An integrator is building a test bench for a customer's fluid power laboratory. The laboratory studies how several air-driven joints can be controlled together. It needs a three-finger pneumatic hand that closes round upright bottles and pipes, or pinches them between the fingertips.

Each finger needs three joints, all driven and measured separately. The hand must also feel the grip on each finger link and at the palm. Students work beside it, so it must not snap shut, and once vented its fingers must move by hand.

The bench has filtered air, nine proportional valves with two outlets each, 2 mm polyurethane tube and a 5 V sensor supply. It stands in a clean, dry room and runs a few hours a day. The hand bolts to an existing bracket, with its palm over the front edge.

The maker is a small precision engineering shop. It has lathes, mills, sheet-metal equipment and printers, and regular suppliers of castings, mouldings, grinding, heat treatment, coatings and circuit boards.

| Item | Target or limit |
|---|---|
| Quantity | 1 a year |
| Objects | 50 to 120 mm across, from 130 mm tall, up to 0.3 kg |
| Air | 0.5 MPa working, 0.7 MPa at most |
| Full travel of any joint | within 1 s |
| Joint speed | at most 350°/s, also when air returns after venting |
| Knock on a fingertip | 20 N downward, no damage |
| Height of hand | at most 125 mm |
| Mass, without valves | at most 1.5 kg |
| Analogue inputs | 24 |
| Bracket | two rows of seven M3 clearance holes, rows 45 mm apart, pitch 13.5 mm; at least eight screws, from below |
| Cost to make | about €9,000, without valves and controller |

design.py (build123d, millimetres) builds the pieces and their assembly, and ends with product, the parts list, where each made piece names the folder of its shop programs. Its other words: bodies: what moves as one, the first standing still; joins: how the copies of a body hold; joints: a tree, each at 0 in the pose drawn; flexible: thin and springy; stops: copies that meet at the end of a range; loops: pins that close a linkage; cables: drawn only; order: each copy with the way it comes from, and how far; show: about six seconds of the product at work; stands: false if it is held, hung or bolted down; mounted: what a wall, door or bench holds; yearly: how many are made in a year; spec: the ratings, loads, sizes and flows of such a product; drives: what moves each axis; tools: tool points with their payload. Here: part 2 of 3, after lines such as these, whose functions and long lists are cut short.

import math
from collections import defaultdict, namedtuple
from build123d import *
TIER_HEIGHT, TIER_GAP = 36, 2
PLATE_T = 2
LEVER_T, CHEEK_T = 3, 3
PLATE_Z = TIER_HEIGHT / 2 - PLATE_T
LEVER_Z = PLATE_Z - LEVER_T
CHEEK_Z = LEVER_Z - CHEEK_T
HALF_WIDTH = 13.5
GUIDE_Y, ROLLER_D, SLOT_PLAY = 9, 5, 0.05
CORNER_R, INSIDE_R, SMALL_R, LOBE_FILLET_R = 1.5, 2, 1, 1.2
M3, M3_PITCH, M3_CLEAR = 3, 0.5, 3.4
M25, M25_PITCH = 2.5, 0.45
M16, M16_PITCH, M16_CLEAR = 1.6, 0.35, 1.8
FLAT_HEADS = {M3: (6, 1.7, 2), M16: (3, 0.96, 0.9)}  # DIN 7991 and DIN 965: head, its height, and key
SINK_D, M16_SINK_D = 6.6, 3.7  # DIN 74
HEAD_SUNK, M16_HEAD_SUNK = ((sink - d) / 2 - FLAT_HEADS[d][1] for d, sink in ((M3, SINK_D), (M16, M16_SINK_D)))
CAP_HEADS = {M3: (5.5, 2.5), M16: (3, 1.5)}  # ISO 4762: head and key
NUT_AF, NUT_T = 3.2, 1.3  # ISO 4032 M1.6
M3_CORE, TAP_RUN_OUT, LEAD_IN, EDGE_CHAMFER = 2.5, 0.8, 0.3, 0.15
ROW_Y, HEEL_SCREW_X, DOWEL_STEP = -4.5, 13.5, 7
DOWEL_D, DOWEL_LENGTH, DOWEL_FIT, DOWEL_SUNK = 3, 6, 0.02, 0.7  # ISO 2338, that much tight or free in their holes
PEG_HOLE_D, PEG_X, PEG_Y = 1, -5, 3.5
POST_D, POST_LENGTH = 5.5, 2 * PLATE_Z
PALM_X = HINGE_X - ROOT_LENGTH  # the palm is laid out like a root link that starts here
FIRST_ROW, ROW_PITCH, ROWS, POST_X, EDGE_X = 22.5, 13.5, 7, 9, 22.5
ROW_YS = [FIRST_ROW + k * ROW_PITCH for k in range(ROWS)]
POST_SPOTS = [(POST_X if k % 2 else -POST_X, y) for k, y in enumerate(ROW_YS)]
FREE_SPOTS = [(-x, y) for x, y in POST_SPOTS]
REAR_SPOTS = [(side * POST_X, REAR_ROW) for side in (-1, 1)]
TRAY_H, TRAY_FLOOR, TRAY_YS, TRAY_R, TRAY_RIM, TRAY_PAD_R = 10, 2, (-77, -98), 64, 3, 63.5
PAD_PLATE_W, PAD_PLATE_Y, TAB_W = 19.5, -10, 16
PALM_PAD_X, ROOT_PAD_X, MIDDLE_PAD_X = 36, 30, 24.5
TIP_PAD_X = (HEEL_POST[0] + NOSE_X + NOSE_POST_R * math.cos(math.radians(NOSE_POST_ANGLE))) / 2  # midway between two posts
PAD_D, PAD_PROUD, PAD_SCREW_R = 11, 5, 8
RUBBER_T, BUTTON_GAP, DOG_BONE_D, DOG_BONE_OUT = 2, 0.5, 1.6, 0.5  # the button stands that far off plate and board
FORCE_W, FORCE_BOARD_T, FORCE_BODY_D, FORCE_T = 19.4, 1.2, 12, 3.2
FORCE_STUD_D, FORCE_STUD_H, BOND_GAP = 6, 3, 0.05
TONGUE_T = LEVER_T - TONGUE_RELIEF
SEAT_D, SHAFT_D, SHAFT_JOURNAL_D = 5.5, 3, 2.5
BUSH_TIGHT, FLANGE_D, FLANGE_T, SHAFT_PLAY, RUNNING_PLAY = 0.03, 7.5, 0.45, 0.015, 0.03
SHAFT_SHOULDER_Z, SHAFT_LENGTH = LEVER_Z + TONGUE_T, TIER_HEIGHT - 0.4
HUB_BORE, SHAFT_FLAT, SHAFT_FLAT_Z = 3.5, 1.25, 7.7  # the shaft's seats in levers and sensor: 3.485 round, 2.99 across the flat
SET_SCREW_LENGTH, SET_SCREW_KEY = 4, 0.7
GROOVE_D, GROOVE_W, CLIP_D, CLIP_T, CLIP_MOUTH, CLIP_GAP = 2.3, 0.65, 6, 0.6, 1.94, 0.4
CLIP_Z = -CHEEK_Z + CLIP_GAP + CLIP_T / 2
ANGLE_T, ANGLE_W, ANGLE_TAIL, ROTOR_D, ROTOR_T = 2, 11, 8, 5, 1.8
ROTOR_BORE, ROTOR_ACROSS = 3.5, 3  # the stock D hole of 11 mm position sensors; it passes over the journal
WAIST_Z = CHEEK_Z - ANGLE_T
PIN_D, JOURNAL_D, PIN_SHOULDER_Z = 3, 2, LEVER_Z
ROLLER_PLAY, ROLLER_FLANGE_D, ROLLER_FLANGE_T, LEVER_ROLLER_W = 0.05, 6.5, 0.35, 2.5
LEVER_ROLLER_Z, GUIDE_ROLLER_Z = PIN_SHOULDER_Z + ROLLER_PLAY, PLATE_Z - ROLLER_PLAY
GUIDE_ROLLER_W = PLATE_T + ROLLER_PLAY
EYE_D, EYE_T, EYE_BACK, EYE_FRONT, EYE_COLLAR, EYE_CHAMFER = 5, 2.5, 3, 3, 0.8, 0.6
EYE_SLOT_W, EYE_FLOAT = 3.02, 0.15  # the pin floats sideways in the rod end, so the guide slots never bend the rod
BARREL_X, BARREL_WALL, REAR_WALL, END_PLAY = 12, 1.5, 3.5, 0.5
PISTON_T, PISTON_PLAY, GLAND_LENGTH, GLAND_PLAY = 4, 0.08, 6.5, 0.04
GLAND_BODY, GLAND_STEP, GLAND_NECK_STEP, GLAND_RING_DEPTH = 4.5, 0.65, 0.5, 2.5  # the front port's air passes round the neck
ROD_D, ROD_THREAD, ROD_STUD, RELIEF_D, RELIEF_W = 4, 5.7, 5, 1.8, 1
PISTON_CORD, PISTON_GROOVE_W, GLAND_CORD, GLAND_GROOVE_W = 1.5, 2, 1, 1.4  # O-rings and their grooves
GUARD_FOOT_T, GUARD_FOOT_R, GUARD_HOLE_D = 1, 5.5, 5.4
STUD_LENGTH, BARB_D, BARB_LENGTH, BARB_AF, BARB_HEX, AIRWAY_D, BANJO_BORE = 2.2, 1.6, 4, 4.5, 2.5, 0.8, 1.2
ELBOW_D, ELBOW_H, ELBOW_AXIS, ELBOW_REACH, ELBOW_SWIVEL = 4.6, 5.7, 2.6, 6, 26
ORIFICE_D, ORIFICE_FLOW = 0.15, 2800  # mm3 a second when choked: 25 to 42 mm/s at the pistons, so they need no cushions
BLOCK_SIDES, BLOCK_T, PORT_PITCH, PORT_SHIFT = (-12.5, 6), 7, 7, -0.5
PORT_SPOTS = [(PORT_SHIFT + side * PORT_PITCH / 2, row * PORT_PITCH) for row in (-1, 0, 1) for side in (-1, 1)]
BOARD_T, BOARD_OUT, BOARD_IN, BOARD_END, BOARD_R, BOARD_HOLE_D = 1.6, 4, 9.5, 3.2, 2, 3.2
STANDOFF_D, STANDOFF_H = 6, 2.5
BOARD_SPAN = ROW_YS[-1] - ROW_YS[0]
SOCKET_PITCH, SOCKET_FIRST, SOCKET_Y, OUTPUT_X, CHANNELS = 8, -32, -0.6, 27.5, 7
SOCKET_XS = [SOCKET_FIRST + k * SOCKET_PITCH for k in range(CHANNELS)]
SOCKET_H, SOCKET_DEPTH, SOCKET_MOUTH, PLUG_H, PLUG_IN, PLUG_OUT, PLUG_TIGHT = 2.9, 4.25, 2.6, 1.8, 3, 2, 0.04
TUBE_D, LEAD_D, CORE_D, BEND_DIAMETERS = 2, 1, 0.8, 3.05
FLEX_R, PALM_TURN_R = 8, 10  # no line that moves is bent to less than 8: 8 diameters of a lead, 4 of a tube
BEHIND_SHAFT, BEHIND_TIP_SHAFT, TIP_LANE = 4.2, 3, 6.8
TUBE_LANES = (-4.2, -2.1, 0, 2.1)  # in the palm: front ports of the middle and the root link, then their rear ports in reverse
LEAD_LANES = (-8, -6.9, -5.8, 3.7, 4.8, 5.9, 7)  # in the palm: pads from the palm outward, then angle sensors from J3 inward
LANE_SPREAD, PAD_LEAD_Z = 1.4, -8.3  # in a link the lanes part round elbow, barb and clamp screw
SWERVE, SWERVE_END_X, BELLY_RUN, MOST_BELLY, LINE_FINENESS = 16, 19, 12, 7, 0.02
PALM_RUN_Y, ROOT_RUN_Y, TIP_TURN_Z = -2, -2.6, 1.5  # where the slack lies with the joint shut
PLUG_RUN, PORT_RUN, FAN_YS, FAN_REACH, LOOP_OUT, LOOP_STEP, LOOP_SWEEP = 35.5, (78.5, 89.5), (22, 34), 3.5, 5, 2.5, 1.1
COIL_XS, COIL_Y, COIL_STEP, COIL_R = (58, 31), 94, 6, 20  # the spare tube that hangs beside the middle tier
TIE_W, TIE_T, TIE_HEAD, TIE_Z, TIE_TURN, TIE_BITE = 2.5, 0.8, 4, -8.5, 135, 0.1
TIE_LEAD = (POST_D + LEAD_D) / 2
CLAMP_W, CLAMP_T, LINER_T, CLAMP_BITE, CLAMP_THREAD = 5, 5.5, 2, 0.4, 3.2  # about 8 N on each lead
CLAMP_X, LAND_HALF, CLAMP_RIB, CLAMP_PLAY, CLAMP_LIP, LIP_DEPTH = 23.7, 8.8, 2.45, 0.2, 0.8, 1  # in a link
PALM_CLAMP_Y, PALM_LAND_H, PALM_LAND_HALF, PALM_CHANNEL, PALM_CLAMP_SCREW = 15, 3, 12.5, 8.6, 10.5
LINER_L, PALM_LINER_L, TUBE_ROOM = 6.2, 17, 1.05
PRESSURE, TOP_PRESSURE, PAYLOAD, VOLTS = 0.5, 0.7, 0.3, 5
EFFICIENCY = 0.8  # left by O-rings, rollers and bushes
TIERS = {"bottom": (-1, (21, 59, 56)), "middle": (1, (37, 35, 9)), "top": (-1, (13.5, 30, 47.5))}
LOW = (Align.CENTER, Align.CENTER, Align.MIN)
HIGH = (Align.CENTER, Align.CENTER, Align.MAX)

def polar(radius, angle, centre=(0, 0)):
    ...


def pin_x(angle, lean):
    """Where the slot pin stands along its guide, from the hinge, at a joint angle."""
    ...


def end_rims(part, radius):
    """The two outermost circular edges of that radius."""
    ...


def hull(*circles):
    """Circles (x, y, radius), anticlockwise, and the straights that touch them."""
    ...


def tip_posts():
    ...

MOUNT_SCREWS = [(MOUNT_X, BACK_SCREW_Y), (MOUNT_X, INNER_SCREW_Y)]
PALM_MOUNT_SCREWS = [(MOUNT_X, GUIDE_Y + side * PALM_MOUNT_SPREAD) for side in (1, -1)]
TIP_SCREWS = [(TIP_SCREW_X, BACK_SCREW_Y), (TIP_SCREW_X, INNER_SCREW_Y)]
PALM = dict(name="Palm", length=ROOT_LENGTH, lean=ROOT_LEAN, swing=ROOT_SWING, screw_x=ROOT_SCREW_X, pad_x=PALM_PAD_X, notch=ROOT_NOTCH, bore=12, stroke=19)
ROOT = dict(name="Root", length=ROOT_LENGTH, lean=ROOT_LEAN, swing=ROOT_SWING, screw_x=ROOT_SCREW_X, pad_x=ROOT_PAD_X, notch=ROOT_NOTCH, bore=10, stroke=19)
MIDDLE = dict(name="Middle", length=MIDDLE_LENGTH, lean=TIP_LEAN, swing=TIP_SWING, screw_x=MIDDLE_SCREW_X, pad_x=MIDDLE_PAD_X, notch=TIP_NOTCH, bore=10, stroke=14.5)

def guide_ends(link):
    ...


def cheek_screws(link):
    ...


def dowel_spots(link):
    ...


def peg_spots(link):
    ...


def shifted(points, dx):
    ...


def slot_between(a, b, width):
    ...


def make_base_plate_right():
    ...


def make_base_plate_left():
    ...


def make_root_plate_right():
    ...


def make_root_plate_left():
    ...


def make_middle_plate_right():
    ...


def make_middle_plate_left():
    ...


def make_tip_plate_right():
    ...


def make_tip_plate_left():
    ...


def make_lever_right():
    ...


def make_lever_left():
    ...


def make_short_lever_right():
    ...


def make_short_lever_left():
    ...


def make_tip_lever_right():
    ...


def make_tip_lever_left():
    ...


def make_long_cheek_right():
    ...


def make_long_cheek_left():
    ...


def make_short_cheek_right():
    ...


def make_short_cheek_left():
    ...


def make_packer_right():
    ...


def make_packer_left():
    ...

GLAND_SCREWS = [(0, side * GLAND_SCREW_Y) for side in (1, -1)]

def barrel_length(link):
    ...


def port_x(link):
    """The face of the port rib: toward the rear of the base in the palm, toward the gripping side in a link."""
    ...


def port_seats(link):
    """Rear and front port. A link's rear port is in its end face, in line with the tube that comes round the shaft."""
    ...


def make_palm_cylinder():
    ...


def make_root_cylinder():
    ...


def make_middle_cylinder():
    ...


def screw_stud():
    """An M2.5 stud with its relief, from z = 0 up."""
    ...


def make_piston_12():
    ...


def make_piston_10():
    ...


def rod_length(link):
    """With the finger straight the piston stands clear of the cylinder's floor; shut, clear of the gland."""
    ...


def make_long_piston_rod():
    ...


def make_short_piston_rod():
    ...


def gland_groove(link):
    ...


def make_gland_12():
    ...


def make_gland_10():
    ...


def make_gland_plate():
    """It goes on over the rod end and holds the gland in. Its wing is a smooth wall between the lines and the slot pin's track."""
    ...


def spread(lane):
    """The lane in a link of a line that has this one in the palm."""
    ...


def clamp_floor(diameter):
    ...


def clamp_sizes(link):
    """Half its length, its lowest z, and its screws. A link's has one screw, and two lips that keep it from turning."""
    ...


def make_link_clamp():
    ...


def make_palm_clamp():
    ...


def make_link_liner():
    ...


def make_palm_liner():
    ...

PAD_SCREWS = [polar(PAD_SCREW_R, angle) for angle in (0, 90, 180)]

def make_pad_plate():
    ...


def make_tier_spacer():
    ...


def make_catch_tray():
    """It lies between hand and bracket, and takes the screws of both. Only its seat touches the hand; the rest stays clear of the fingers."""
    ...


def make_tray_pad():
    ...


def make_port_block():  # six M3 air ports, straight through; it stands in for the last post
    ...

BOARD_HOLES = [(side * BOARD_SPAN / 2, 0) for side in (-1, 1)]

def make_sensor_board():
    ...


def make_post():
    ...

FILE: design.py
def shouldered_pin(body_d, shoulder_z, journal_d, length):
    with BuildPart() as pin:
        Cylinder(body_d / 2, 2 * shoulder_z)
        Cylinder(journal_d / 2, length)
        chamfer(end_rims(pin, journal_d / 2), LEAD_IN)
        chamfer(end_rims(pin, body_d / 2), EDGE_CHAMFER)
    return pin.part


def make_hinge_shaft():
    with BuildPart() as shaft:
        add(shouldered_pin(HUB_BORE - SHAFT_PLAY, SHAFT_SHOULDER_Z, SHAFT_JOURNAL_D - RUNNING_PLAY, SHAFT_LENGTH))
        with Locations((0, 0, CLIP_Z)):
            Cylinder(HUB_BORE, WAIST_Z - CLIP_Z, align=LOW, mode=Mode.SUBTRACT)
            Cylinder(SHAFT_D / 2, WAIST_Z - CLIP_Z, align=LOW)
            Cylinder(HUB_BORE, GROOVE_W, mode=Mode.SUBTRACT)
            Cylinder(GROOVE_D / 2, GROOVE_W)
        with Locations((0, -SHAFT_FLAT, SHAFT_FLAT_Z)):  # for angle sensor and set screw, above the lines and away from them
            Box(HUB_BORE, HUB_BORE, SHAFT_LENGTH, align=(Align.CENTER, Align.MAX, Align.MIN), mode=Mode.SUBTRACT)
    return shaft.part


def make_slot_pin():
    return shouldered_pin(PIN_D - RUNNING_PLAY, PIN_SHOULDER_Z, JOURNAL_D - RUNNING_PLAY, TIER_HEIGHT)


def sleeve(outside, bore, length, lead, flange_d=None, flange_t=None):
    """From z = 0 up, with a lead-in at each free end; a flange lies below z = 0."""
    with BuildPart() as part:
        Cylinder(outside / 2, length, align=LOW)
        if flange_d:
            Cylinder(flange_d / 2, flange_t, align=HIGH)
        Hole(bore / 2)
        chamfer(end_rims(part, outside / 2)[1], lead)
        chamfer(end_rims(part, (flange_d or outside) / 2)[0], EDGE_CHAMFER if flange_d else lead)
        chamfer(end_rims(part, bore / 2), EDGE_CHAMFER)
    return part.part


def make_hinge_bush():
    return sleeve(SEAT_D + BUSH_TIGHT, SHAFT_JOURNAL_D, PLATE_T, EDGE_CHAMFER, FLANGE_D, FLANGE_T)


def make_guide_roller():  # its flange lies between plate and lever, and keeps the slot pin in
    return sleeve(ROLLER_D, JOURNAL_D, GUIDE_ROLLER_W, LEAD_IN, ROLLER_FLANGE_D, ROLLER_FLANGE_T)


def make_lever_roller():
    return sleeve(ROLLER_D, JOURNAL_D, LEVER_ROLLER_W, LEAD_IN)


def eye_slot():
    return slot_between((-EYE_FLOAT, 0), (EYE_FLOAT, 0), EYE_SLOT_W)


def make_rod_end():
    """Along z, with the slot pin along y through the origin. It screws down on the end of the rod, so there is nothing to set."""
    with BuildPart() as eye:
        with Locations((0, 0, -EYE_BACK)):
            Cylinder(EYE_D / 2, EYE_BACK + EYE_FRONT, align=LOW)
        chamfer(end_rims(eye, EYE_D / 2)[1], EYE_CHAMFER)
        with Locations(Plane((0, 0, -EYE_BACK), z_dir=(0, 0, -1))):
            add(screw_stud())
        with Locations(*[(0, side * (EYE_T + EYE_D) / 2, EYE_COLLAR - EYE_BACK) for side in (1, -1)]):
            Box(EYE_D, EYE_D, 3 * EYE_FRONT, align=LOW, mode=Mode.SUBTRACT)
        extrude(Plane.XZ * eye_slot(), EYE_D, both=True, mode=Mode.SUBTRACT)
    return eye.part


BUTTON_LENGTH, BUTTON_SOCKET = PLATE_T + PAD_PROUD - RUBBER_T - BUTTON_GAP, FORCE_STUD_H - BUTTON_GAP


def make_pad_button():  # it sits on the force sensor's stud and touches nothing else
    with BuildPart() as button:
        Cylinder(PAD_D / 2, BUTTON_LENGTH, align=LOW)
        Cylinder(FORCE_STUD_D / 2, BUTTON_SOCKET, align=LOW, mode=Mode.SUBTRACT)
    return button.part


def make_pad():
    with BuildPart() as pad:
        Cylinder(PAD_D / 2, RUBBER_T, align=LOW)
    return pad.part


# ---------------------------------------------------------------- bought pieces
def make_countersunk_screw(d, length):
    (head_d, head_h, key), point = FLAT_HEADS[d], d / 12
    with BuildPart() as screw:
        with BuildSketch(Plane.XZ):
            cone = (head_d - d) / 2
            Polygon((0, 0), (0, -length), (d / 2 - point, -length), (d / 2, point - length), (d / 2, -head_h), (head_d / 2, cone - head_h), (head_d / 2, 0), align=None)
        revolve(axis=Axis.Z)
        with BuildSketch():
            RegularPolygon(key / 2, 6, major_radius=False)
        extrude(amount=-0.4 * d, mode=Mode.SUBTRACT)
    return screw.part


def make_set_screw():
    with BuildPart() as screw:
        Cylinder(M16 / 2, SET_SCREW_LENGTH, align=HIGH)
        chamfer(end_rims(screw, M16 / 2)[0], EDGE_CHAMFER)
        with BuildSketch():
            RegularPolygon(SET_SCREW_KEY / 2, 6, major_radius=False)
        extrude(amount=-SET_SCREW_KEY, mode=Mode.SUBTRACT)
    return screw.part


def make_dowel():
    with BuildPart() as dowel:
        Cylinder(DOWEL_D / 2, DOWEL_LENGTH, align=LOW)
        chamfer(end_rims(dowel, DOWEL_D / 2), LEAD_IN)
    return dowel.part


def piston_ring(link):
    return link["bore"] - 2 * PISTON_CORD, PISTON_CORD


def gland_ring(link):
    """The stock size next under its groove."""
    return math.floor(2 * gland_groove(link)) / 2, GLAND_CORD


ROD_RING = (ROD_D, GLAND_CORD)


def make_o_ring(bore, cord):
    with BuildPart() as ring:
        Torus((bore + cord) / 2, cord / 2)
    return ring.part


def make_cap_screw(d, length):
    head_d, key = CAP_HEADS[d]
    with BuildPart() as screw:
        Cylinder(head_d / 2, d, align=LOW)
        Cylinder(d / 2, length, align=HIGH)
        with BuildSketch(Plane.XY.offset(d)):
            RegularPolygon(key / 2, 6, major_radius=False)
        extrude(amount=-d / 2, mode=Mode.SUBTRACT)
    return screw.part


def make_nut(d, across_flats, height):
    with BuildPart() as nut:
        with BuildSketch():
            RegularPolygon(across_flats / 2, 6, major_radius=False, rotation=90)
            Circle(d / 2, mode=Mode.SUBTRACT)
        extrude(amount=height)
    return nut.part


def make_ring(outside, bore, height):
    with BuildPart() as ring:
        Cylinder(outside / 2, height, align=LOW)
        Hole(bore / 2)
    return ring.part


def make_e_clip():
    with BuildPart() as clip:
        add(make_ring(CLIP_D, GROOVE_D, CLIP_T))
        Box(CLIP_D, CLIP_MOUTH, CLIP_T, align=(Align.MIN, Align.CENTER, Align.MIN), mode=Mode.SUBTRACT)
    return clip.part


def make_barb():
    with BuildPart() as barb:
        with BuildSketch():
            RegularPolygon(BARB_AF / 2, 6, major_radius=False)
        extrude(amount=BARB_HEX)
        Cylinder(M3 / 2, STUD_LENGTH, align=HIGH)
        Cylinder(BARB_D / 2, BARB_HEX + BARB_LENGTH, align=LOW)
        Hole(AIRWAY_D / 2)
    return barb.part


def make_elbow():
    with BuildPart() as elbow:
        Cylinder(ELBOW_D / 2, ELBOW_H, align=LOW)
        Cylinder(M3 / 2, STUD_LENGTH, align=HIGH)
        with Locations(Plane((0, 0, ELBOW_AXIS), z_dir=(1, 0, 0))):
            Cylinder(BARB_D / 2, ELBOW_REACH, align=LOW)
            Cylinder(AIRWAY_D / 2, ELBOW_REACH, align=LOW, mode=Mode.SUBTRACT)
        with Locations((0, 0, ELBOW_AXIS + AIRWAY_D)):
            Cylinder(BANJO_BORE / 2, ELBOW_H + STUD_LENGTH, align=HIGH, mode=Mode.SUBTRACT)
    return elbow.part


def make_angle_sensor():
    with BuildPart() as case:
        with BuildSketch():
            Circle(ANGLE_W / 2)
            Rectangle(ANGLE_TAIL, ANGLE_W, align=(Align.MAX, Align.CENTER))
        extrude(amount=-ANGLE_T)
        Hole(ROTOR_D / 2)
        with Locations(*[Plane((PEG_X, side * PEG_Y, -ANGLE_T), z_dir=(0, 0, -1)) for side in (1, -1)]):
            CounterSinkHole(M16_CLEAR / 2, M16_SINK_D / 2, counter_sink_angle=90)
    return case.part


def make_angle_rotor():  # its D hole is a push fit on the shaft
    with BuildPart() as rotor:
        Cylinder(ROTOR_D / 2 - RUNNING_PLAY, ROTOR_T)
        with BuildSketch():
            Circle(ROTOR_BORE / 2)
            split(bisect_by=Plane.XZ.offset(ROTOR_ACROSS - ROTOR_BORE / 2), keep=Keep.BOTTOM)
        extrude(amount=ANGLE_T, both=True, mode=Mode.SUBTRACT)
    return rotor.part


def make_force_sensor():
    """The face of its dark board is z = 0; the stud on it takes the button."""
    with BuildPart() as sensor:
        with BuildSketch():
            RectangleRounded(FORCE_W, FORCE_W, SMALL_R)
        extrude(amount=-FORCE_BOARD_T)
        Cylinder(FORCE_BODY_D / 2, FORCE_T, align=HIGH)
        Cylinder((FORCE_STUD_D - BOND_GAP) / 2, FORCE_STUD_H, align=LOW)
        with Locations(*PAD_SCREWS):
            Hole(M16_CLEAR / 2)
    return sensor.part


def make_socket(ways):
    """JST SH, side entry: on the board at z = 0, with its mouth toward -y."""
    with BuildPart() as socket:
        with Locations((0, -SOCKET_MOUTH, SOCKET_H / 2)):
            Box(ways + 2, SOCKET_DEPTH, SOCKET_H, align=(Align.CENTER, Align.MIN, Align.CENTER))
            Box(ways + 1, PLUG_IN, PLUG_H, align=(Align.CENTER, Align.MIN, Align.CENTER), mode=Mode.SUBTRACT)
    return socket.part


def make_plug(ways):
    with BuildPart() as plug:
        with Locations((0, -SOCKET_MOUTH, SOCKET_H / 2)):
            Box(ways + 1 + PLUG_TIGHT, PLUG_IN, PLUG_H, align=(Align.CENTER, Align.MIN, Align.CENTER))
            Box(ways + 2, PLUG_OUT, SOCKET_H - LEAD_IN, align=(Align.CENTER, Align.MAX, Align.CENTER))
    return plug.part


def make_cable_tie():
    """Drawn tight round a post at the origin and a lead that lies against it on +x."""
    band = lambda out: hull((0, 0, POST_D / 2 + out), (TIE_LEAD, 0, LEAD_D / 2 - TIE_BITE + out))
    with BuildPart() as tie:
        with BuildSketch():
            add(band(TIE_T))
            with Locations((TIE_T, -POST_D / 2)):
                Rectangle(TIE_HEAD, TIE_HEAD, align=(Align.CENTER, Align.MAX))
            add(band(0), mode=Mode.SUBTRACT)
        extrude(amount=TIE_W / 2, both=True)
    return tie.part


# ---------------------------------------------------------------- the hand
FLIP = Rot(0, 180, 0)
ALONG = Plane.YZ.location  # a piece's z along the link
FACING = Plane.XZ.location  # a piece's z toward the gripping side
UP, DOWN = (0, 0, 1), (0, 0, -1)
CLEAR = 45  # how far a piece travels on its way in
PAD_TILT, PAD_LIFT = 2, 2.5  # a link's pad plate goes in leaning outward, with its lower tab over the plate

places, bodies = defaultdict(list), defaultdict(list, base=[])
joins, joints, loops, stops, drives, tools, cables, flows, order = ([] for _ in range(9))


def put(piece, body, place):
    """Adds a copy, and gives its name."""
    places[piece].append(place)
    bodies[body].append(f"{piece}-{len(places[piece])}")
    return bodies[body][-1]


def spot(frame, point):
    return [round(v, 4) for v in (frame * Pos(*point)).position]


def way(frame, direction):
    return [round(v, 6) for v in ((frame * Pos(*direction)).position - frame.position).normalized()]


def step(copies, direction=None, travel=CLEAR):
    names = [copies] if isinstance(copies, str) else list(copies)
    return {"put": names, "from": list(direction), "travel": travel} if direction else {"put": names}


def group(name, steps):
    order.append({"group": name, "steps": steps})
    return "@" + name


class Link:
    """One body of a tier. In a left-hand tier the frame is turned over, and up is its -z."""

    def __init__(self, name, body, frame, up):
        self.name, self.body, self.frame, self.up = name, body, frame, up

    def at(self, x=0, y=0, z=0):
        """A place with z counted upward, for pieces that are alike on both sides of their x axis."""
        return self.frame * Pos(x, y, self.up * z) * Rot(0 if self.up > 0 else 180, 0, 0)

    def outward(self, side, x, y, z):
        """A place in the upper (1) or the lower half (-1), with its z away from the middle."""
        return self.at(x, y, side * z) * Rot(0 if side > 0 else 180, 0, 0)

    def hinged(self, name, sizes, angle):
        """The next link, closed by that angle."""
        return Link(name, name, self.frame * Pos(sizes["length"], 0, 0) * Rot(0, 0, -angle), self.up)

    def put(self, piece, place):
        return put(piece, self.body, place)

    def way(self, x=0, y=0, z=0):
        return way(self.frame, (x, y, self.up * z))

    def pair(self, piece, z, x=0):
        """A right-hand and a left-hand plate, face outward: (lower, upper)."""
        frame = self.frame * Pos(x, 0, 0)
        both = [self.put(f"{piece} left", frame * FLIP * Pos(0, 0, z)), self.put(f"{piece} right", frame * Pos(0, 0, z))]
        return both[:: self.up]

    def screws(self, side, length, spots, z=TIER_HEIGHT / 2):
        """Countersunk screws, from above (1) or from below (-1)."""
        return [self.put(f"Countersunk screw M3x{length}", self.outward(side, x, y, z - HEAD_SUNK)) for x, y in spots]


def pad_unit(link, x):
    """Pad plate, button, pad and force sensor."""
    face = link.frame * Pos(x, PAD_PLATE_Y, 0) * FACING * Rot(0, 0, 0 if link.up > 0 else 180)
    front, back = link.way(y=-1), link.way(y=1)
    plate, sensor = link.put("Pad plate", face), link.put("Force sensor", face)
    button, pad = link.put("Pad button", face * Pos(0, 0, BUTTON_GAP)), link.put("Pad", face * Pos(0, 0, BUTTON_GAP + BUTTON_LENGTH))
    screws = [link.put("Cap screw M1.6x6", face * Pos(*at, -FORCE_BOARD_T) * FLIP) for at in PAD_SCREWS]
    nuts = [link.put("Nut M1.6", face * Pos(*at, PLATE_T)) for at in PAD_SCREWS]
    joins.extend([[button, sensor, "glue"], [pad, button, "glue"]])
    return group(f"{link.name} pad", [step(plate), step(sensor, back), step(screws, back), step(nuts, front), step(button, front), step(pad, front)])


def lean_in(link, x, pad):
    """The step that brings a pad plate in from the gripping side, drops its lower tab into the slot and stands it up."""
    tab = link.at(x, PAD_PLATE_Y - PLATE_T / 2, -PLATE_Z - PLATE_T / 2)
    turn = {"at": spot(tab, (0, 0, 0)), "axis": link.way(x=link.up), "angle": PAD_TILT}
    return {"put": [pad], "turn": turn, "path": [[0, 0, PAD_LIFT], [CLEAR * v for v in link.way(y=-1)]]}


def piston_area(sizes):
    return math.pi / 4 * sizes["bore"] ** 2


def thrust(sizes, pressure):
    return round(EFFICIENCY * pressure * piston_area(sizes), 1)


def ring_name(bore, cord):
    return f"O-ring {bore:g}x{cord:g}"


def on_axis(link, x):
    return link.frame * Pos(x, GUIDE_Y, 0) * ALONG


def port_frames(link, sizes):
    """The seats of the rear and the front fitting; a link's elbow slants down to its tube's lane."""
    swivels = (0, 0 if sizes is PALM else link.up * ELBOW_SWIVEL)
    return [on_axis(link, BARREL_X) * seat.location * Rot(0, 0, swivel) for seat, swivel in zip(port_seats(sizes), swivels)]


def land_frame(link, sizes):
    """The middle of the clamp's land, with x along the lines and y up."""
    if sizes is PALM:
        return Plane(link.at(BARREL_X - PALM_LAND_H, PALM_CLAMP_Y).position, link.way(y=-link.up), link.way(x=-1)).location
    return Plane(link.at(CLAMP_X, GUIDE_Y + port_x(sizes)).position, link.way(x=link.up), link.way(y=-1)).location


def cylinder_unit(link, sizes, rod_body, pin):
    """The cylinder with its seals, fittings, rod end and liners. Gives the steps, the body and the piston.

    Rod end and piston are tightened to 0.15 N m on the bench, against a spanner on the rod's flats, with the gland between
    them. The whole goes into the barrel, and comes out again once the gland plate is off.
    """
    ahead, behind, land = link.way(x=1), link.way(x=-1), land_frame(link, sizes)
    nose, face = BARREL_X + barrel_length(sizes), pin - EYE_BACK - rod_length(sizes)
    body = link.put(f"{sizes['name']} cylinder", on_axis(link, BARREL_X))
    rod = put("Short piston rod" if sizes is MIDDLE else "Long piston rod", rod_body, on_axis(link, face + rod_length(sizes) / 2))
    plunger = put(f"Piston {sizes['bore']}", rod_body, on_axis(link, face))
    piston_unit = group(f"{link.name} piston", [step(plunger), step(put(ring_name(*piston_ring(sizes)), rod_body, on_axis(link, face - PISTON_T / 2)), behind)])
    gland_unit = group(f"{link.name} gland", [
        step(link.put(f"Gland {sizes['bore']}", on_axis(link, nose - GLAND_LENGTH / 2))),
        step(link.put(ring_name(*ROD_RING), on_axis(link, nose - GLAND_LENGTH / 2)), ahead),
        step(link.put(ring_name(*gland_ring(sizes)), on_axis(link, nose - GLAND_RING_DEPTH)), ahead),
    ])
    cartridge = group(f"{link.name} cartridge", [step(rod), step(put("Rod end", rod_body, on_axis(link, pin)), ahead), step(gland_unit, behind), step(piston_unit, behind)])
    fittings = zip(("Barb", "Barb" if sizes is PALM else "Elbow"), port_frames(link, sizes))
    liners = [link.put("Palm liner", land)] if sizes is PALM else [link.put("Link liner", land * Pos(0, side * (LAND_HALF - LINER_L / 2))) for side in (1, -1)]
    joins.extend([copy, body, "glue"] for copy in liners)
    steps = [
        step(body), step(cartridge, ahead),
        step(link.put("Gland plate", on_axis(link, nose)), ahead),
        step([link.put("Cap screw M1.6x5", on_axis(link, nose + GUARD_FOOT_T) * Pos(*at)) for at in GLAND_SCREWS], ahead),
        *[step(link.put(fitting, port), way(port, UP)) for fitting, port in fittings],
        step(liners, way(land, UP)),
    ]
    return steps, body, plunger


def clamp_down(link, sizes):
    """The steps that clamp the lines, once they are laid."""
    land = land_frame(link, sizes)
    bar = link.put("Palm clamp" if sizes is PALM else "Link clamp", land)
    screws = [link.put("Countersunk screw M1.6x8", land * Pos(*at, CLAMP_T - M16_HEAD_SUNK)) for at in clamp_sizes(sizes)[2]]
    return [step(bar, way(land, UP), HALF_WIDTH), step(screws, way(land, UP), HALF_WIDTH)]


def base_fittings(palm):
    """Posts, port block and sensor board on the lower base plate: the steps that put them there."""
    spots, block = shifted(POST_SPOTS, -PALM_X), block_frame(palm)
    inside = [palm.put("Barb", block * Pos(*at, BLOCK_T)) for at in PORT_SPOTS]
    outside = [palm.put("Restrictor", block * Pos(*at) * FLIP) for at in PORT_SPOTS]
    ports = group(f"{palm.name} ports", [step(palm.put("Port block", block)), step(inside, (0, -1, 0)), step(outside, (0, 1, 0))])
    steps = [step([palm.put("Post", palm.at(x, y)) for x, y in spots[:-1]], UP), step(ports, UP), step(palm.screws(-1, 8, spots), DOWN)]

    mouths = [spot(block, (*PORT_SPOTS[0], z)) for z in (-BARB_HEX - BARB_LENGTH / 2, BLOCK_T + BARB_HEX + BARB_LENGTH / 2)]
    flows.append({"of": "air", "bar": 10 * TOP_PRESSURE, "in": mouths[0], "out": mouths[1], "bore": ORIFICE_D})

    under = board_frame(palm)
    top = under * Pos(0, SOCKET_Y, BOARD_T)
    board = palm.put("Sensor board", under)
    sockets = [palm.put("Sensor socket", top * Pos(x, 0, 0)) for x in SOCKET_XS]
    output = palm.put("Output socket", top * Pos(OUTPUT_X, 0, 0))
    plugs = [palm.put("Sensor plug", top * Pos(x, 0, 0)) for x in SOCKET_XS]
    joins.extend([socket, board, "solder"] for socket in (*sockets, output))
    joins.extend([plug, socket, "press"] for plug, socket in zip(plugs, sockets))  # the plug's friction lock
    return steps + [
        step([palm.put("Board spacer", under * Pos(*at, -STANDOFF_H)) for at in BOARD_HOLES], UP),
        step(group(f"{palm.name} board", [step(board), step([*sockets, output], UP)]), UP),
        step([palm.put("Board screw", under * Pos(*at, BOARD_T)) for at in BOARD_HOLES], UP),
        step(plugs, palm.way(x=-1)),
    ]


def block_frame(palm):
    return palm.frame * Pos(-PALM_X, ROW_YS[-1] + BLOCK_T / 2, 0) * FACING


def board_frame(palm):
    """On the side of the base away from the finger, with its sockets facing out."""
    return Pos(palm.at(-PALM_X - EDGE_X, ROW_YS[0] + BOARD_SPAN / 2, STANDOFF_H - PLATE_Z).position) * Rot(0, 0, -90 * palm.up)


def set_screw(link):
    """The step that starts it in the upper lever. It is tightened on the shaft's flat with the finger straight."""
    place = link.frame * Pos(0, -SHAFT_FLAT - SET_SCREW_LENGTH, link.up * (LEVER_Z + TONGUE_T / 2)) * FACING
    return step(link.put("Set screw", place), link.way(y=-1))


def carrier(link, sizes, driven, joint, pin):
    """A palm, root link or middle link, with the bushes, angle sensor and cylinder of the joint at its far end.

    It is built in three layers: the lower half with its cylinder; clamp, pad plate, upper lever and cheek; and the upper plate.
    In a link the angle sensor's lead is short, so the sensor goes over its shaft before that lead is clamped.
    """
    hinge, is_palm = sizes["length"], sizes is PALM
    plates = link.pair("Base plate", PLATE_Z, -PALM_X) if is_palm else link.pair(f"{sizes['name']} plate", PLATE_Z)
    layers = link.pair("Packer" if is_palm else "Short lever" if sizes is MIDDLE else "Lever", LEVER_Z)
    cheeks = link.pair("Short cheek" if sizes is MIDDLE else "Long cheek", CHEEK_Z)
    bushed, frames = {}, {}
    for side, plate, layer, cheek_copy in zip((-1, 1), plates, layers, cheeks):
        bush = link.put("Hinge bush", link.outward(side, hinge, 0, PLATE_Z))
        dowels = [link.put("Dowel", link.outward(side, x, y, TIER_HEIGHT / 2 - DOWEL_SUNK - DOWEL_LENGTH)) for x, y in dowel_spots(sizes)]
        joins.extend([[bush, plate, "press"], *([dowel, part, "press"] for dowel in dowels for part in (layer, cheek_copy))])
        bushed[side] = [step(plate), step(bush, (0, 0, -side))]
        frames[side] = [step(layer), step(cheek_copy, (0, 0, -side)), step(dowels, (0, 0, side))]
    sensor = [link.put("Angle sensor", link.at(hinge, 0, CHEEK_Z)), driven.put("Angle rotor", driven.frame * Pos(0, 0, link.up * (CHEEK_Z - ANGLE_T / 2)))]
    sensor_screws = [link.put("Countersunk screw M1.6x4", link.at(x, y, CHEEK_Z - ANGLE_T + M16_HEAD_SUNK) * FLIP) for x, y in peg_spots(sizes)]
    frames[1] += [step(sensor, DOWN), step(sensor_screws, DOWN), *([] if is_palm else [set_screw(link)])]
    lower_frame, upper_frame = group(f"{link.name} lower frame", frames[-1]), group(f"{link.name} upper frame", frames[1])
    unit, body, plunger = cylinder_unit(link, sizes, f"{joint} rod", pin)
    pad = pad_unit(link, sizes["pad_x"])
    in_plate = cheek_screws(sizes) + ([] if is_palm else MOUNT_SCREWS)

    lower, clamped, last = bushed[-1], clamp_down(link, sizes), link.screws(1, 8, in_plate)
    if is_palm:
        unit += [step(lower_frame, DOWN), step(link.screws(-1, 8, PALM_MOUNT_SCREWS, PLATE_Z), DOWN)]
        lower += base_fittings(link)
        framed = [*clamped, step(pad, UP), step(upper_frame, UP), step(link.screws(1, 8, PALM_MOUNT_SCREWS, PLATE_Z), UP)]
    else:
        lower.append(step(lower_frame, UP))
        framed = [step(upper_frame, UP), *clamped, lean_in(link, sizes["pad_x"], pad)]
    lower += [step(group(f"{link.name} cylinder", unit), UP), step(link.screws(-1, 8, in_plate), DOWN)]
    closed = [step(group(f"{link.name} upper plate", bushed[1]), UP), step(last, UP)]
    return group(f"{link.name} lower half", lower), framed, closed, plates[1], body, plunger


def fingertip(link):
    plates, levers = link.pair("Tip plate", PLATE_Z), link.pair("Tip lever", LEVER_Z)
    posts = [link.put("Post", link.at(x, y)) for x, y in tip_posts()]
    tie = link.put("Cable tie", link.frame * Pos(*tip_posts()[0], link.up * TIE_Z) * Rot(0, 0, TIE_TURN))
    joins.append([tie, posts[0], "tie"])
    # Pinched between the tip pads, the payload hangs by friction: 2 x 3.2 N x 0.6 = 3.8 N at the working pressure, 5.4 N at the top one.
    tools.append({"on": plates[1], "at": spot(link.frame, (TIP_PAD_X, PAD_PLATE_Y - PLATE_T - PAD_PROUD, 0)), "payload_kg": PAYLOAD})
    upper = group(f"{link.name} upper plate", [step(plates[1]), step(levers[1], DOWN), step(link.screws(1, 6, TIP_SCREWS), UP), set_screw(link)])
    pad = pad_unit(link, TIP_PAD_X)
    lower = group(f"{link.name} lower half", [
        step(plates[0]), step(levers[0], UP), step(link.screws(-1, 6, TIP_SCREWS), DOWN),
        step(posts, UP), step(link.screws(-1, 8, tip_posts()), DOWN), step(pad, UP), {"put": [tie], "in_place": "tied"},
    ])
    return lower, [step(upper, UP), step(link.screws(1, 8, tip_posts()), UP)]

def hinge_up(link, sizes, driven, joint, angle, pin, plate, body, plunger):
    """Shaft, slot pin and rollers between a link and the next, and the joint that they make.

    Gives the steps before the next link's lower lever slides into its fork, those after it, and those under the upper plate.
    """
    rod_body, at_pin = f"{joint} rod", lambda z: link.at(pin, GUIDE_Y, z)
    shaft = driven.put("Hinge shaft", driven.frame * Rot(0, 0 if link.up > 0 else 180, 0))
    clip = driven.put("E-clip", driven.frame * Pos(0, 0, link.up * CLIP_Z - CLIP_T / 2) * Rot(0, 0, -90))
    clipped = group(f"{joint} shaft", [step(shaft), step(clip, driven.way(y=1))])
    rollers, guide_rollers = ([put(piece, rod_body, link.outward(side, pin, GUIDE_Y, z)) for side in (-1, 1)] for piece, z in (("Lever roller", LEVER_ROLLER_Z), ("Guide roller", GUIDE_ROLLER_Z)))
    under_rod = lambda copy, lift: {"put": [copy], "path": [[0, 0, lift], [CLEAR * v for v in link.way(y=1)]]}
    before = [under_rod(guide_rollers[0], LEVER_T)]
    after = [step(clipped, UP), under_rod(rollers[0], LEVER_T), step(put("Slot pin", rod_body, at_pin(0)), UP)]

    travel = [x - pin for x, _ in guide_ends(sizes)]
    joints.append({"name": joint, "type": "hinge", "on": link.body, "moves": driven.body, "at": spot(driven.frame, (0, 0, 0)), "axis": way(link.frame, DOWN), "range": [-angle, sizes["swing"] - angle]})
    joints.append({"name": f"{joint} stroke", "type": "slide", "on": link.body, "moves": rod_body, "at": spot(at_pin(0), (0, 0, 0)), "axis": link.way(x=1), "range": travel})
    stops.extend({"joint": f"{joint} stroke", "at": end, "between": [guide_rollers[1], plate]} for end in travel)
    loops.append({"between": [driven.body, rod_body], "type": "slot", "at": spot(at_pin(0), (0, 0, 0)), "axis": UP, "along": driven.way(*polar(1, 90 + sizes["lean"]))})
    # Closing. With the pin abreast of the hinge, where torque is least, that is 0.41 N m at J1 and 0.28 at J2 and J3, at 160 and
    # 230 degrees a second. Opening gives 0.89 of the force at J1, 0.84 at J2 and J3.
    drives.append({"joint": f"{joint} stroke", "by": [body, plunger], "rated": thrust(sizes, PRESSURE), "peak": thrust(sizes, TOP_PRESSURE), "speed": round(ORIFICE_FLOW / piston_area(sizes))})
    return before, after, [step(rollers[1], UP), step(guide_rollers[1], UP)]


# ---------------------------------------------------------------- tubes and leads
# A route is a list of corners from the finger to the base. A corner's arc begins its reach before it; without a reach
# it has the least radius of a line at rest. A corner at a hinge names two bodies.
Corner = namedtuple("Corner", "body at reach", defaults=[None])


def corner(link, x, y, z, reach=None):
    return Corner(link.body, link.at(x, y, z).position, reach)


def leaving(body, frame, point, direction, length):
    """The end of a line on a piece, and its first corner straight out from there."""
    start = (frame * Pos(*point)).position
    return [Corner(body, start), Corner(body, start + Vector(way(frame, direction)) * length)]


def swerves(link, *points):
    """The corners that lead toward the palm from each point to the next, by two equal arcs."""
    route = []
    for a, b in zip(points, points[1:]):
        reach = math.dist(a, b) ** 2 / (4 * (a[0] - b[0]))
        route += [corner(link, a[0] - reach, *a[1:], reach), corner(link, b[0] + reach, *b[1:], reach)]
    return route


def stations(diameter, route, sweep=0):
    """Where the straights and arcs of a route meet, as (body, point, heading). The last corner is wider by the sweep."""
    ahead = [(b.at - a.at).normalized() for a, b in zip(route, route[1:])]
    through = [(route[0].body, route[0].at, ahead[0])]
    for (body, at, reach), before, after in zip(route[1:], ahead, ahead[1:]):
        if reach is None:
            radius = BEND_DIAMETERS * diameter + (sweep if at is route[-2].at else 0)
            reach = max(radius * math.tan(math.radians(before.get_angle(after)) / 2), diameter / 2)
        first, second = body if isinstance(body, tuple) else (body, body)
        through += [(first, at - before * reach, before), (second, at + after * reach, after)]
    through.append((route[-1].body, route[-1].at, ahead[-1]))
    return through[:1] + [b for a, b in zip(through, through[1:]) if (b[1] - a[1]).length > LINE_FINENESS]


def route_length(diameter, route):
    through = stations(diameter, route)
    arcs = [((b - a).length, math.radians(before.get_angle(after)) / 2) for (_, a, before), (_, b, after) in zip(through, through[1:])]
    return sum(chord * half / math.sin(half) if half else chord for chord, half in arcs)


def lay(diameter, finish, route, sweep=0):
    through = [[body, [round(v, 3) for v in at], [round(v, 4) for v in heading]] for body, at, heading in stations(diameter, route, sweep)]
    cables.append({"d": diameter, "finish": finish, "through": through})


def flexing(inner, outer, sizes, angle, diameter, behind, z, span):
    """The corners of a line between the two clamps of a joint, round the back of the shaft on an arc of FLEX_R.

    It is clamped at the length that it has with the joint shut, and keeps that length: what the opening joint gives back
    goes into a belly. span(link, start, end, belly) gives its corners before and after an arc from start to end.
    """
    def route(angle, belly):
        link, half = inner.hinged(outer.body, sizes, angle), math.tan(math.radians(angle / 2))
        set_back = (FLEX_R - behind) * half
        before, after = span(link, (set_back, behind, z), (sizes["length"] - set_back, behind, z), belly)
        return [*before, Corner((outer.body, inner.body), inner.at(sizes["length"] + behind * half, behind, z).position, FLEX_R * half), *after]

    length, low, high = route_length(diameter, route(sizes["swing"], 0)), 0, MOST_BELLY
    while high - low > LINE_FINENESS:
        belly = (low + high) / 2
        low, high = (belly, high) if route_length(diameter, route(angle, belly)) < length else (low, belly)
    return route(angle, low)[1:-1]


def route_lines(links, angles, looped):
    """Six air tubes to the port block and seven sensor leads to the board.

    Each is clamped in every link that it passes and in the palm, so it neither slides nor pulls on a sensor, barb or plug,
    and each joint has slack of its own: J1 in the palm's quarter turn, J2 in front of the root link's cylinder, J3 over the tie.
    """
    palm, root, middle, tip = links
    off_land = lambda diameter: clamp_floor(diameter) - diameter / 2
    clamp_y = lambda diameter: GUIDE_Y + port_x(ROOT) - off_land(diameter)
    side_x = lambda diameter: BARREL_X - PALM_LAND_H - off_land(diameter)
    clamp_end, centre_x = CLAMP_X + CLAMP_W / 2, PORT_SHIFT - PALM_X
    tied, barb = polar(TIE_LEAD, TIE_TURN, tip_posts()[0]), (BARREL_X - BARB_HEX - BARB_LENGTH, BEHIND_SHAFT, 0)

    def source(diameter, z):
        """Where a line begins its way to a link's hinge: past the mount, or in the middle lane on the rear barb."""
        return (SWERVE_END_X, clamp_y(diameter), z) if z else barb

    def over_j3(lane):
        def span(link, start, end, belly):
            turn, held = TIP_TURN_Z + belly, (clamp_end, clamp_y(LEAD_D), lane)
            before = [corner(link, *tied, TIE_Z), corner(link, *tied, turn, FLEX_R), *swerves(link, (tied[0] - FLEX_R, tied[1], turn), start)]
            return before, [*swerves(middle, end, held), corner(middle, *held)]
        return flexing(middle, tip, MIDDLE, angles[2], LEAD_D, BEHIND_TIP_SHAFT, TIP_LANE, span)

    def over_j2(diameter, z, lane):
        def span(link, start, end, belly):
            first, x, y = source(diameter, z), end[0] - SWERVE, clamp_y(diameter)
            after = [*swerves(root, end, (x, ROOT_RUN_Y - belly, lane), (x - BELLY_RUN, y, lane)), corner(root, clamp_end, y, lane)]
            return [corner(link, *first), *swerves(link, first, start)], after
        return flexing(root, middle, ROOT, angles[1], diameter, BEHIND_SHAFT, z, span)

    def over_j1(diameter, lane):
        def span(link, start, end, belly):
            first, x, y = source(diameter, spread(lane)), side_x(diameter), PALM_RUN_Y - belly
            after = [*swerves(palm, end, (end[0] - SWERVE, y, lane)), corner(palm, x, y, lane, PALM_TURN_R), corner(palm, x, PALM_CLAMP_Y, lane)]
            return [corner(link, *first), *swerves(link, first, start)], after
        return flexing(palm, root, PALM, angles[0], diameter, BEHIND_SHAFT, spread(lane), span)

    def from_middle(diameter, lane, z):
        return [*over_j2(diameter, z, spread(lane)), *over_j1(diameter, lane)]

    def from_cylinder(link, sizes):
        """The ends of the tubes on the rear and the front port."""
        rear, front = port_frames(link, sizes)
        to_lane = -spread(TUBE_LANES[1]) / math.sin(math.radians(ELBOW_SWIVEL))
        return [Corner(link.body, (rear * Pos(0, 0, BARB_HEX)).position)], leaving(link.body, front, (ELBOW_D / 2, 0, ELBOW_AXIS), (1, 0, 0), to_lane - ELBOW_D / 2)

    def from_pad(link, x, y, z):
        """From the back of the force sensor's board, at its lower edge."""
        return [corner(link, x, PAD_PLATE_Y + FORCE_BOARD_T, PAD_LEAD_Z), corner(link, x, y, z)]

    def from_angle_sensor(link, sizes, x, y, z):
        tail = (sizes["length"] - ANGLE_TAIL, 0, CHEEK_Z - ANGLE_T / 2)
        return [corner(link, *tail), *swerves(link, tail, (x, y, z))]

    # Air: the finger's four tubes turn in between the posts, and run down the middle with the palm's two.
    to_barb = ROW_YS[-1] - BLOCK_T / 2 - BARB_HEX - PORT_RUN[1]
    ports = {(round(2 * (x - PORT_SHIFT) / PORT_PITCH), round(palm.up * z / PORT_PITCH)): leaving("base", block_frame(palm), (x, z, BLOCK_T + BARB_HEX), UP, to_barb)[::-1] for x, z in PORT_SPOTS}
    gaps = [y + ROW_PITCH / 2 for y in ROW_YS]

    def to_port(gap, z, side, row):
        x = centre_x + side * PORT_PITCH / 2
        return [corner(palm, x, gap, z), corner(palm, x, PORT_RUN[0], z), *ports[side, row]]

    def coil(n, z):
        (out, back), y = (-PALM_X - x for x in COIL_XS), COIL_Y + n * COIL_STEP
        turn = [corner(palm, out, y, z, COIL_R), corner(palm, back, y, z)]
        return [corner(palm, side_x(TUBE_D), FAN_YS[0], z), corner(palm, out, FAN_YS[1], z, PALM_TURN_R), *turn, corner(palm, back, gaps[3], z)]

    (root_rear, root_front), (middle_rear, middle_front) = from_cylinder(root, ROOT), from_cylinder(middle, MIDDLE)
    tubes = [
        [*middle_front, *from_middle(TUBE_D, TUBE_LANES[0], spread(TUBE_LANES[1]))], [*root_front, *over_j1(TUBE_D, TUBE_LANES[1])],
        [*root_rear, *over_j1(TUBE_D, TUBE_LANES[2])], [*middle_rear, *from_middle(TUBE_D, TUBE_LANES[3], TUBE_LANES[2])],
    ]
    for n, (route, lane, port) in enumerate(zip(tubes, TUBE_LANES, ((1, -1), (-1, -1), (-1, 0), (-1, 1)))):
        beside, gap = (coil(n, lane), gaps[3]) if looped else ([corner(palm, side_x(TUBE_D), gaps[1], lane)], gaps[1])
        lay(TUBE_D, "black rubber", [*route, *beside, *to_port(gap, lane, *port)])
    rear, front = (leaving("base", port, (0, 0, BARB_HEX), UP, BARB_LENGTH + BEND_DIAMETERS * TUBE_D) for port in port_frames(palm, PALM))
    lay(TUBE_D, "black rubber", [*rear, *to_port(rear[-1].at.Y, TUBE_LANES[1], 1, 0)])
    lay(TUBE_D, "black rubber", [*front, corner(palm, centre_x + PORT_PITCH / 2, gaps[2], 0), *ports[1, 1]])

    # Signals, from the lowest lane up: each lead runs along the side of the base and drops to its plug.
    palm_pad, root_pad, middle_pad, tip_pad, j3, j2, j1 = LEAD_LANES
    lead_y, palm_turn = clamp_y(LEAD_D), lambda lane: corner(palm, side_x(LEAD_D), PALM_RUN_Y, lane, PALM_TURN_R)
    leads = [
        [*from_pad(palm, PALM_PAD_X - PAD_SCREW_R, PALM_RUN_Y, palm_pad), palm_turn(palm_pad)],
        [*from_pad(root, ROOT_PAD_X + PAD_SCREW_R, lead_y, spread(root_pad)), *over_j1(LEAD_D, root_pad)],
        [*from_pad(middle, MIDDLE_PAD_X + PAD_SCREW_R, lead_y, spread(middle_pad)), *from_middle(LEAD_D, middle_pad, spread(middle_pad))],
        [*from_pad(tip, TIP_PAD_X + PAD_SCREW_R, ROW_Y, PAD_LEAD_Z), corner(tip, *tied, -TIER_HEIGHT / 2), *over_j3(spread(j3)), *from_middle(LEAD_D, tip_pad, spread(j3))],
        [*from_angle_sensor(middle, MIDDLE, clamp_end, lead_y, spread(j2)), *from_middle(LEAD_D, j3, spread(j2))],
        [*from_angle_sensor(root, ROOT, clamp_end, lead_y, spread(j2)), *over_j1(LEAD_D, j2)],
        [*from_angle_sensor(palm, PALM, PALM_PAD_X, PALM_RUN_Y, j1), palm_turn(j1)],
    ]
    for n, (route, x) in enumerate(zip(leads, SOCKET_XS[:: -palm.up])):
        out = LOOP_OUT + n * LOOP_STEP if looped else 0
        plug_end = (x, SOCKET_Y - SOCKET_MOUTH - PLUG_OUT, BOARD_T + SOCKET_H / 2)
        plug = leaving("base", board_frame(palm), plug_end, (0, -1, 0), PLUG_RUN - EDGE_X + plug_end[1] + out)[::-1]
        last, turn = route[-1].at, plug[0].at
        level = zip((last.X, turn.X), FAN_YS) if looped else [(last.X, max(FAN_YS[0], min(turn.Y - ROW_PITCH, gaps[1])))]
        lay(LEAD_D, "black rubber", [*route, *[Corner("base", Vector(*at, last.Z), FAN_REACH if looped else None) for at in level], *plug], out * LOOP_SWEEP)

    # The red supply wire leaves the tip's lead for the back of its sensor.
    a, b = leads[3][1:3]
    lay(CORE_D, "red plastic", [Corner(tip.body, a.at + (b.at - a.at) / 4), *[corner(tip, TIP_PAD_X, y, FORCE_STUD_D / 2) for y in (0, PAD_PLATE_Y + FORCE_T)]])


def tier_middle(level):
    return TRAY_H + TIER_HEIGHT / 2 + level * (TIER_HEIGHT + TIER_GAP)


def tier(name, level):
    """One palm with its finger. Gives the group, the steps that close the palm, and the four links.

    The lower halves are hinged together, and tubes and leads are laid into them and clamped at their marks. The links' clamps
    and pad plates go in from the gripping side; all the rest comes down from above, over the shafts, pins, spigots and dowels.
    """
    side, angles = TIERS[name]
    frame = Pos(0, 0, tier_middle(level)) * (Location() if side > 0 else FLIP) * Pos(PALM_X, 0, 0)
    links = [Link(f"{name} palm", "base", frame, side)]
    for part, sizes, angle in zip(("root link", "middle link", "tip"), (PALM, ROOT, MIDDLE), angles):
        links.append(links[-1].hinged(f"{name} {part}", sizes, angle))
    steps, hinging, frames, rollers, covers, slid_in = [], [], [], [], [], None
    for k, (sizes, angle) in enumerate(zip((PALM, ROOT, MIDDLE), angles)):
        link, driven, joint, pin = links[k], links[k + 1], f"{name} J{k + 1}", sizes["length"] + pin_x(angle, sizes["lean"])
        lower, framed, closed, *working = carrier(link, sizes, driven, joint, pin)
        steps += [step(lower, slid_in), *hinging]
        before, hinging, on_top = hinge_up(link, sizes, driven, joint, angle, pin, *working)
        steps, frames, rollers, slid_in = steps + before, frames + framed, rollers + on_top, link.way(x=1)
        covers.append(closed)
    lower, closed = fingertip(links[3])
    steps += [step(lower, slid_in), *hinging, *frames, *closed, *rollers, *covers[2], *covers[1]]
    return group(f"{name} tier", steps), covers[0], links


def stack():
    """Each tier is set on the spacer's dowels with its palm still open, and screwed straight down into the posts below; the bottom one, into the tray."""
    steps = []
    for level, name in enumerate(TIERS):
        built, closed, links = tier(name, level)
        palm = links[0]
        route_lines(links, TIERS[name][1], looped=name == "middle")
        if level:
            under = Pos(0, 0, tier_middle(level) - TIER_HEIGHT / 2 - TIER_GAP)
            spacer, dowels = palm.put("Tier spacer", under), [palm.put("Dowel", under * Pos(*at, (TIER_GAP - DOWEL_LENGTH) / 2)) for at in REAR_SPOTS]
            joins.extend([dowel, spacer, "press"] for dowel in dowels)
            screws = [palm.put("Cap screw M3x12", palm.at(x - PALM_X, y, -PLATE_Z)) for x, y in FREE_SPOTS]
            steps += [step(group(f"{name} spacer", [step(spacer), step(dowels, UP)]), UP), step(built, UP), step(screws, UP), *closed]
        else:
            tray, pad = palm.put("Catch tray", Pos(0, 0, 0)), palm.put("Tray pad", Pos(0, 0, TRAY_FLOOR))
            joins.append([pad, tray, "glue"])
            screws = [palm.put("Cap screw M3x10", palm.at(x - PALM_X, y, -PLATE_Z)) for x, y in FREE_SPOTS]
            steps += [step(group("tray", [step(tray), step(pad, UP)])), step(built, UP), step(screws, UP), *closed]
    order.extend([*steps, step(palm.screws(1, 8, shifted(POST_SPOTS, -PALM_X)), UP)])


stack()

if __name__ == "__main__":
    copies = lambda piece, shape: [at * shape for at in places[piece]]
    assembly = Compound(children=[
        *copies("Base plate right", make_base_plate_right()),  # Base plate right
        *copies("Base plate left", make_base_plate_left()),  # Base plate left
        *copies("Root plate right", make_root_plate_right()),  # Root plate right
        *copies("Root plate left", make_root_plate_left()),  # Root plate left
        *copies("Middle plate right", make_middle_plate_right()),  # Middle plate right
        *copies("Middle plate left", make_middle_plate_left()),  # Middle plate left
        *copies("Tip plate right", make_tip_plate_right()),  # Tip plate right
        *copies("Tip plate left", make_tip_plate_left()),  # Tip plate left
        *copies("Lever right", make_lever_right()),  # Lever right
        *copies("Lever left", make_lever_left()),  # Lever left
        *copies("Short lever right", make_short_lever_right()),  # Short lever right
        *copies("Short lever left", make_short_lever_left()),  # Short lever left
        *copies("Tip lever right", make_tip_lever_right()),  # Tip lever right
        *copies("Tip lever left", make_tip_lever_left()),  # Tip lever left
        *copies("Long cheek right", make_long_cheek_right()),  # Long cheek right
        *copies("Long cheek left", make_long_cheek_left()),  # Long cheek left
        *copies("Short cheek right", make_short_cheek_right()),  # Short cheek right
        *copies("Short cheek left", make_short_cheek_left()),  # Short cheek left
        *copies("Packer right", make_packer_right()),  # Packer right
        *copies("Packer left", make_packer_left()),  # Packer left
        *copies("Palm cylinder", make_palm_cylinder()),  # Palm cylinder
        *copies("Root cylinder", make_root_cylinder()),  # Root cylinder
        *copies("Middle cylinder", make_middle_cylinder()),  # Middle cylinder
        *copies("Piston 12", make_piston_12()),  # Piston 12
        *copies("Piston 10", make_piston_10()),  # Piston 10
        *copies("Long piston rod", make_long_piston_rod()),  # Long piston rod
        *copies("Short piston rod", make_short_piston_rod()),  # Short piston rod
        *copies("Gland 12", make_gland_12()),  # Gland 12
        *copies("Gland 10", make_gland_10()),  # Gland 10
        *copies("Gland plate", make_gland_plate()),  # Gland plate
        *copies("Pad plate", make_pad_plate()),  # Pad plate
        *copies("Tier spacer", make_tier_spacer()),  # Tier spacer
        *copies("Catch tray", make_catch_tray()),  # Catch tray
        *copies("Tray pad", make_tray_pad()),  # Tray pad
        *copies("Port block", make_port_block()),  # Port block
        *copies("Sensor board", make_sensor_board()),  # Sensor board
        *copies("Post", make_post()),  # Post
        *copies("Hinge shaft", make_hinge_shaft()),  # Hinge shaft
        *copies("Hinge bush", make_hinge_bush()),  # Hinge bush
        *copies("Slot pin", make_slot_pin()),  # Slot pin
        *copies("Guide roller", make_guide_roller()),  # Guide roller
        *copies("Lever roller", make_lever_roller()),  # Lever roller
        *copies("Rod end", make_rod_end()),  # Rod end
        *copies("Pad button", make_pad_button()),  # Pad button
        *copies("Pad", make_pad()),  # Pad
        *copies("Link clamp", make_link_clamp()),  # Link clamp
        *copies("Palm clamp", make_palm_clamp()),  # Palm clamp
        *copies("Link liner", make_link_liner()),  # Link liner
        *copies("Palm liner", make_palm_liner()),  # Palm liner
        *copies("O-ring 9x1.5", make_o_ring(*piston_ring(PALM))),  # O-ring 9x1.5
        *copies("O-ring 7x1.5", make_o_ring(*piston_ring(ROOT))),  # O-ring 7x1.5
        *copies("O-ring 11.5x1", make_o_ring(*gland_ring(PALM))),  # O-ring 11.5x1
        *copies("O-ring 9.5x1", make_o_ring(*gland_ring(ROOT))),  # O-ring 9.5x1
        *copies("O-ring 4x1", make_o_ring(*ROD_RING)),  # O-ring 4x1
        *copies("Restrictor", make_barb()),  # Restrictor
        *copies("Barb", make_barb()),  # Barb
        *copies("Elbow", make_elbow()),  # Elbow
        *copies("Dowel", make_dowel()),  # Dowel
        *copies("Set screw", make_set_screw()),  # Set screw
        *copies("E-clip", make_e_clip()),  # E-clip
        *copies("Angle sensor", make_angle_sensor()),  # Angle sensor
        *copies("Angle rotor", make_angle_rotor()),  # Angle rotor
        *copies("Force sensor", make_force_sensor()),  # Force sensor
        *copies("Sensor socket", make_socket(3)),  # Sensor socket
        *copies("Output socket", make_socket(CHANNELS + 2)),  # Output socket
        *copies("Sensor plug", make_plug(3)),  # Sensor plug
        *copies("Board spacer", make_ring(STANDOFF_D, BOARD_HOLE_D, STANDOFF_H)),  # Board spacer
        *copies("Cable tie", make_cable_tie()),  # Cable tie
        *copies("Countersunk screw M3x6", make_countersunk_screw(M3, 6)),  # Countersunk screw M3x6
        *copies("Countersunk screw M3x8", make_countersunk_screw(M3, 8)),  # Countersunk screw M3x8
        *copies("Countersunk screw M1.6x4", make_countersunk_screw(M16, 4)),  # Countersunk screw M1.6x4
        *copies("Countersunk screw M1.6x8", make_countersunk_screw(M16, 8)),  # Countersunk screw M1.6x8
        *copies("Board screw", make_cap_screw(M3, 6)),  # Board screw
        *copies("Cap screw M3x12", make_cap_screw(M3, 12)),  # Cap screw M3x12
        *copies("Cap screw M3x10", make_cap_screw(M3, 10)),  # Cap screw M3x10
        *copies("Cap screw M1.6x5", make_cap_screw(M16, 5)),  # Cap screw M1.6x5
        *copies("Cap screw M1.6x6", make_cap_screw(M16, 6)),  # Cap screw M1.6x6
        *copies("Nut M1.6", make_nut(M16, NUT_AF, NUT_T)),  # Nut M1.6
    ])


def made(name, material="aluminium 6061-T6", finish="aluminium", **more):
    return {name: {"folder": name.lower().replace(" ", "_"), "material": material, "finish": finish, **more}}


def thread(male, d, pitch, start, end):
    return {"male": male, "d": d, "pitch": pitch, "from": list(start), "to": list(end)}


def rod_threads(link):
    end = rod_length(link) / 2
    return [thread(False, M25, M25_PITCH, (0, 0, side * end), (0, 0, side * (end - ROD_THREAD))) for side in (1, -1)]


def flat_head(standard, d, pitch, length):
    bought = f"{standard} M{d:g}x{length}"
    return {f"Countersunk screw M{d:g}x{length}": {"bought": bought, "material": "stainless steel 304", "finish": "stainless steel", "threads": [thread(True, d, pitch, (0, 0, -FLAT_HEADS[d][1]), (0, 0, -length))]}}


# These are of 7075: rollers bear on them, and they take the load of a finger that is forced against its stop.
HANDED = ("Base plate", "Root plate", "Middle plate", "Tip plate", "Lever", "Short lever", "Tip lever", "Long cheek", "Short cheek", "Packer")
STUD = [thread(True, M3, M3_PITCH, (0, 0, 0), (0, 0, -STUD_LENGTH))]
O_RINGS = [*(ring(sizes) for ring in (piston_ring, gland_ring) for sizes in (PALM, ROOT)), ROD_RING]
PISTON_STUD = [thread(True, M25, M25_PITCH, (0, 0, RELIEF_W), (0, 0, ROD_STUD))]
EYE_STUD = [thread(True, M25, M25_PITCH, (0, 0, -EYE_BACK - RELIEF_W), (0, 0, -EYE_BACK - ROD_STUD))]
POTENTIOMETER = f"hollow-shaft rotary potentiometer 10 kOhm, 5 V, D hole {ROTOR_BORE} mm and {ROTOR_ACROSS} across the flat, with high-flex lead"


def pose(top, middle, bottom):
    wanted = {"top": top, "middle": middle, "bottom": bottom}
    return {f"{name} J{k + 1}": wanted[name][k] - angle for name, (_, angles) in TIERS.items() for k, angle in enumerate(angles)}


product = {
    "name": "Three-finger pneumatic hand",
    "yearly": 1,
    "pieces": {
        **{name: piece for kind in HANDED for hand in ("right", "left") for name, piece in made(f"{kind} {hand}", "aluminium 7075-T6").items()},
        **made("Palm cylinder", finish="black anodised"), **made("Root cylinder", finish="black anodised"), **made("Middle cylinder", finish="black anodised"),
        **made("Piston 12", "brass C360", "brass", threads=PISTON_STUD), **made("Piston 10", "brass C360", "brass", threads=PISTON_STUD),
        **made("Long piston rod", "stainless steel 303", "stainless steel", threads=rod_threads(ROOT)),
        **made("Short piston rod", "stainless steel 303", "stainless steel", threads=rod_threads(MIDDLE)),
        **made("Gland 12", "phosphor bronze", "bronze"), **made("Gland 10", "phosphor bronze", "bronze"), **made("Hinge bush", "phosphor bronze", "bronze"),
        **made("Gland plate", finish="black anodised"), **made("Link clamp", finish="black anodised"), **made("Palm clamp", finish="black anodised"),
        **made("Pad plate"), **made("Tier spacer"), **made("Port block"),
        **made("Catch tray"), **made("Tray pad", "rubber NBR", "black rubber"),
        **made("Sensor board", "FR4", "green plastic"),
        **made("Post", finish="black anodised"),
        **made("Hinge shaft", "stainless steel 420", "stainless steel"),
        **made("Slot pin", "stainless steel 420", "stainless steel"),
        **made("Rod end", "stainless steel 303", "stainless steel", threads=EYE_STUD),
        **made("Lever roller", "nickel silver", "nickel silver"), **made("Guide roller", "nickel silver", "nickel silver"),
        **made("Pad button", "ABS", "black plastic"),
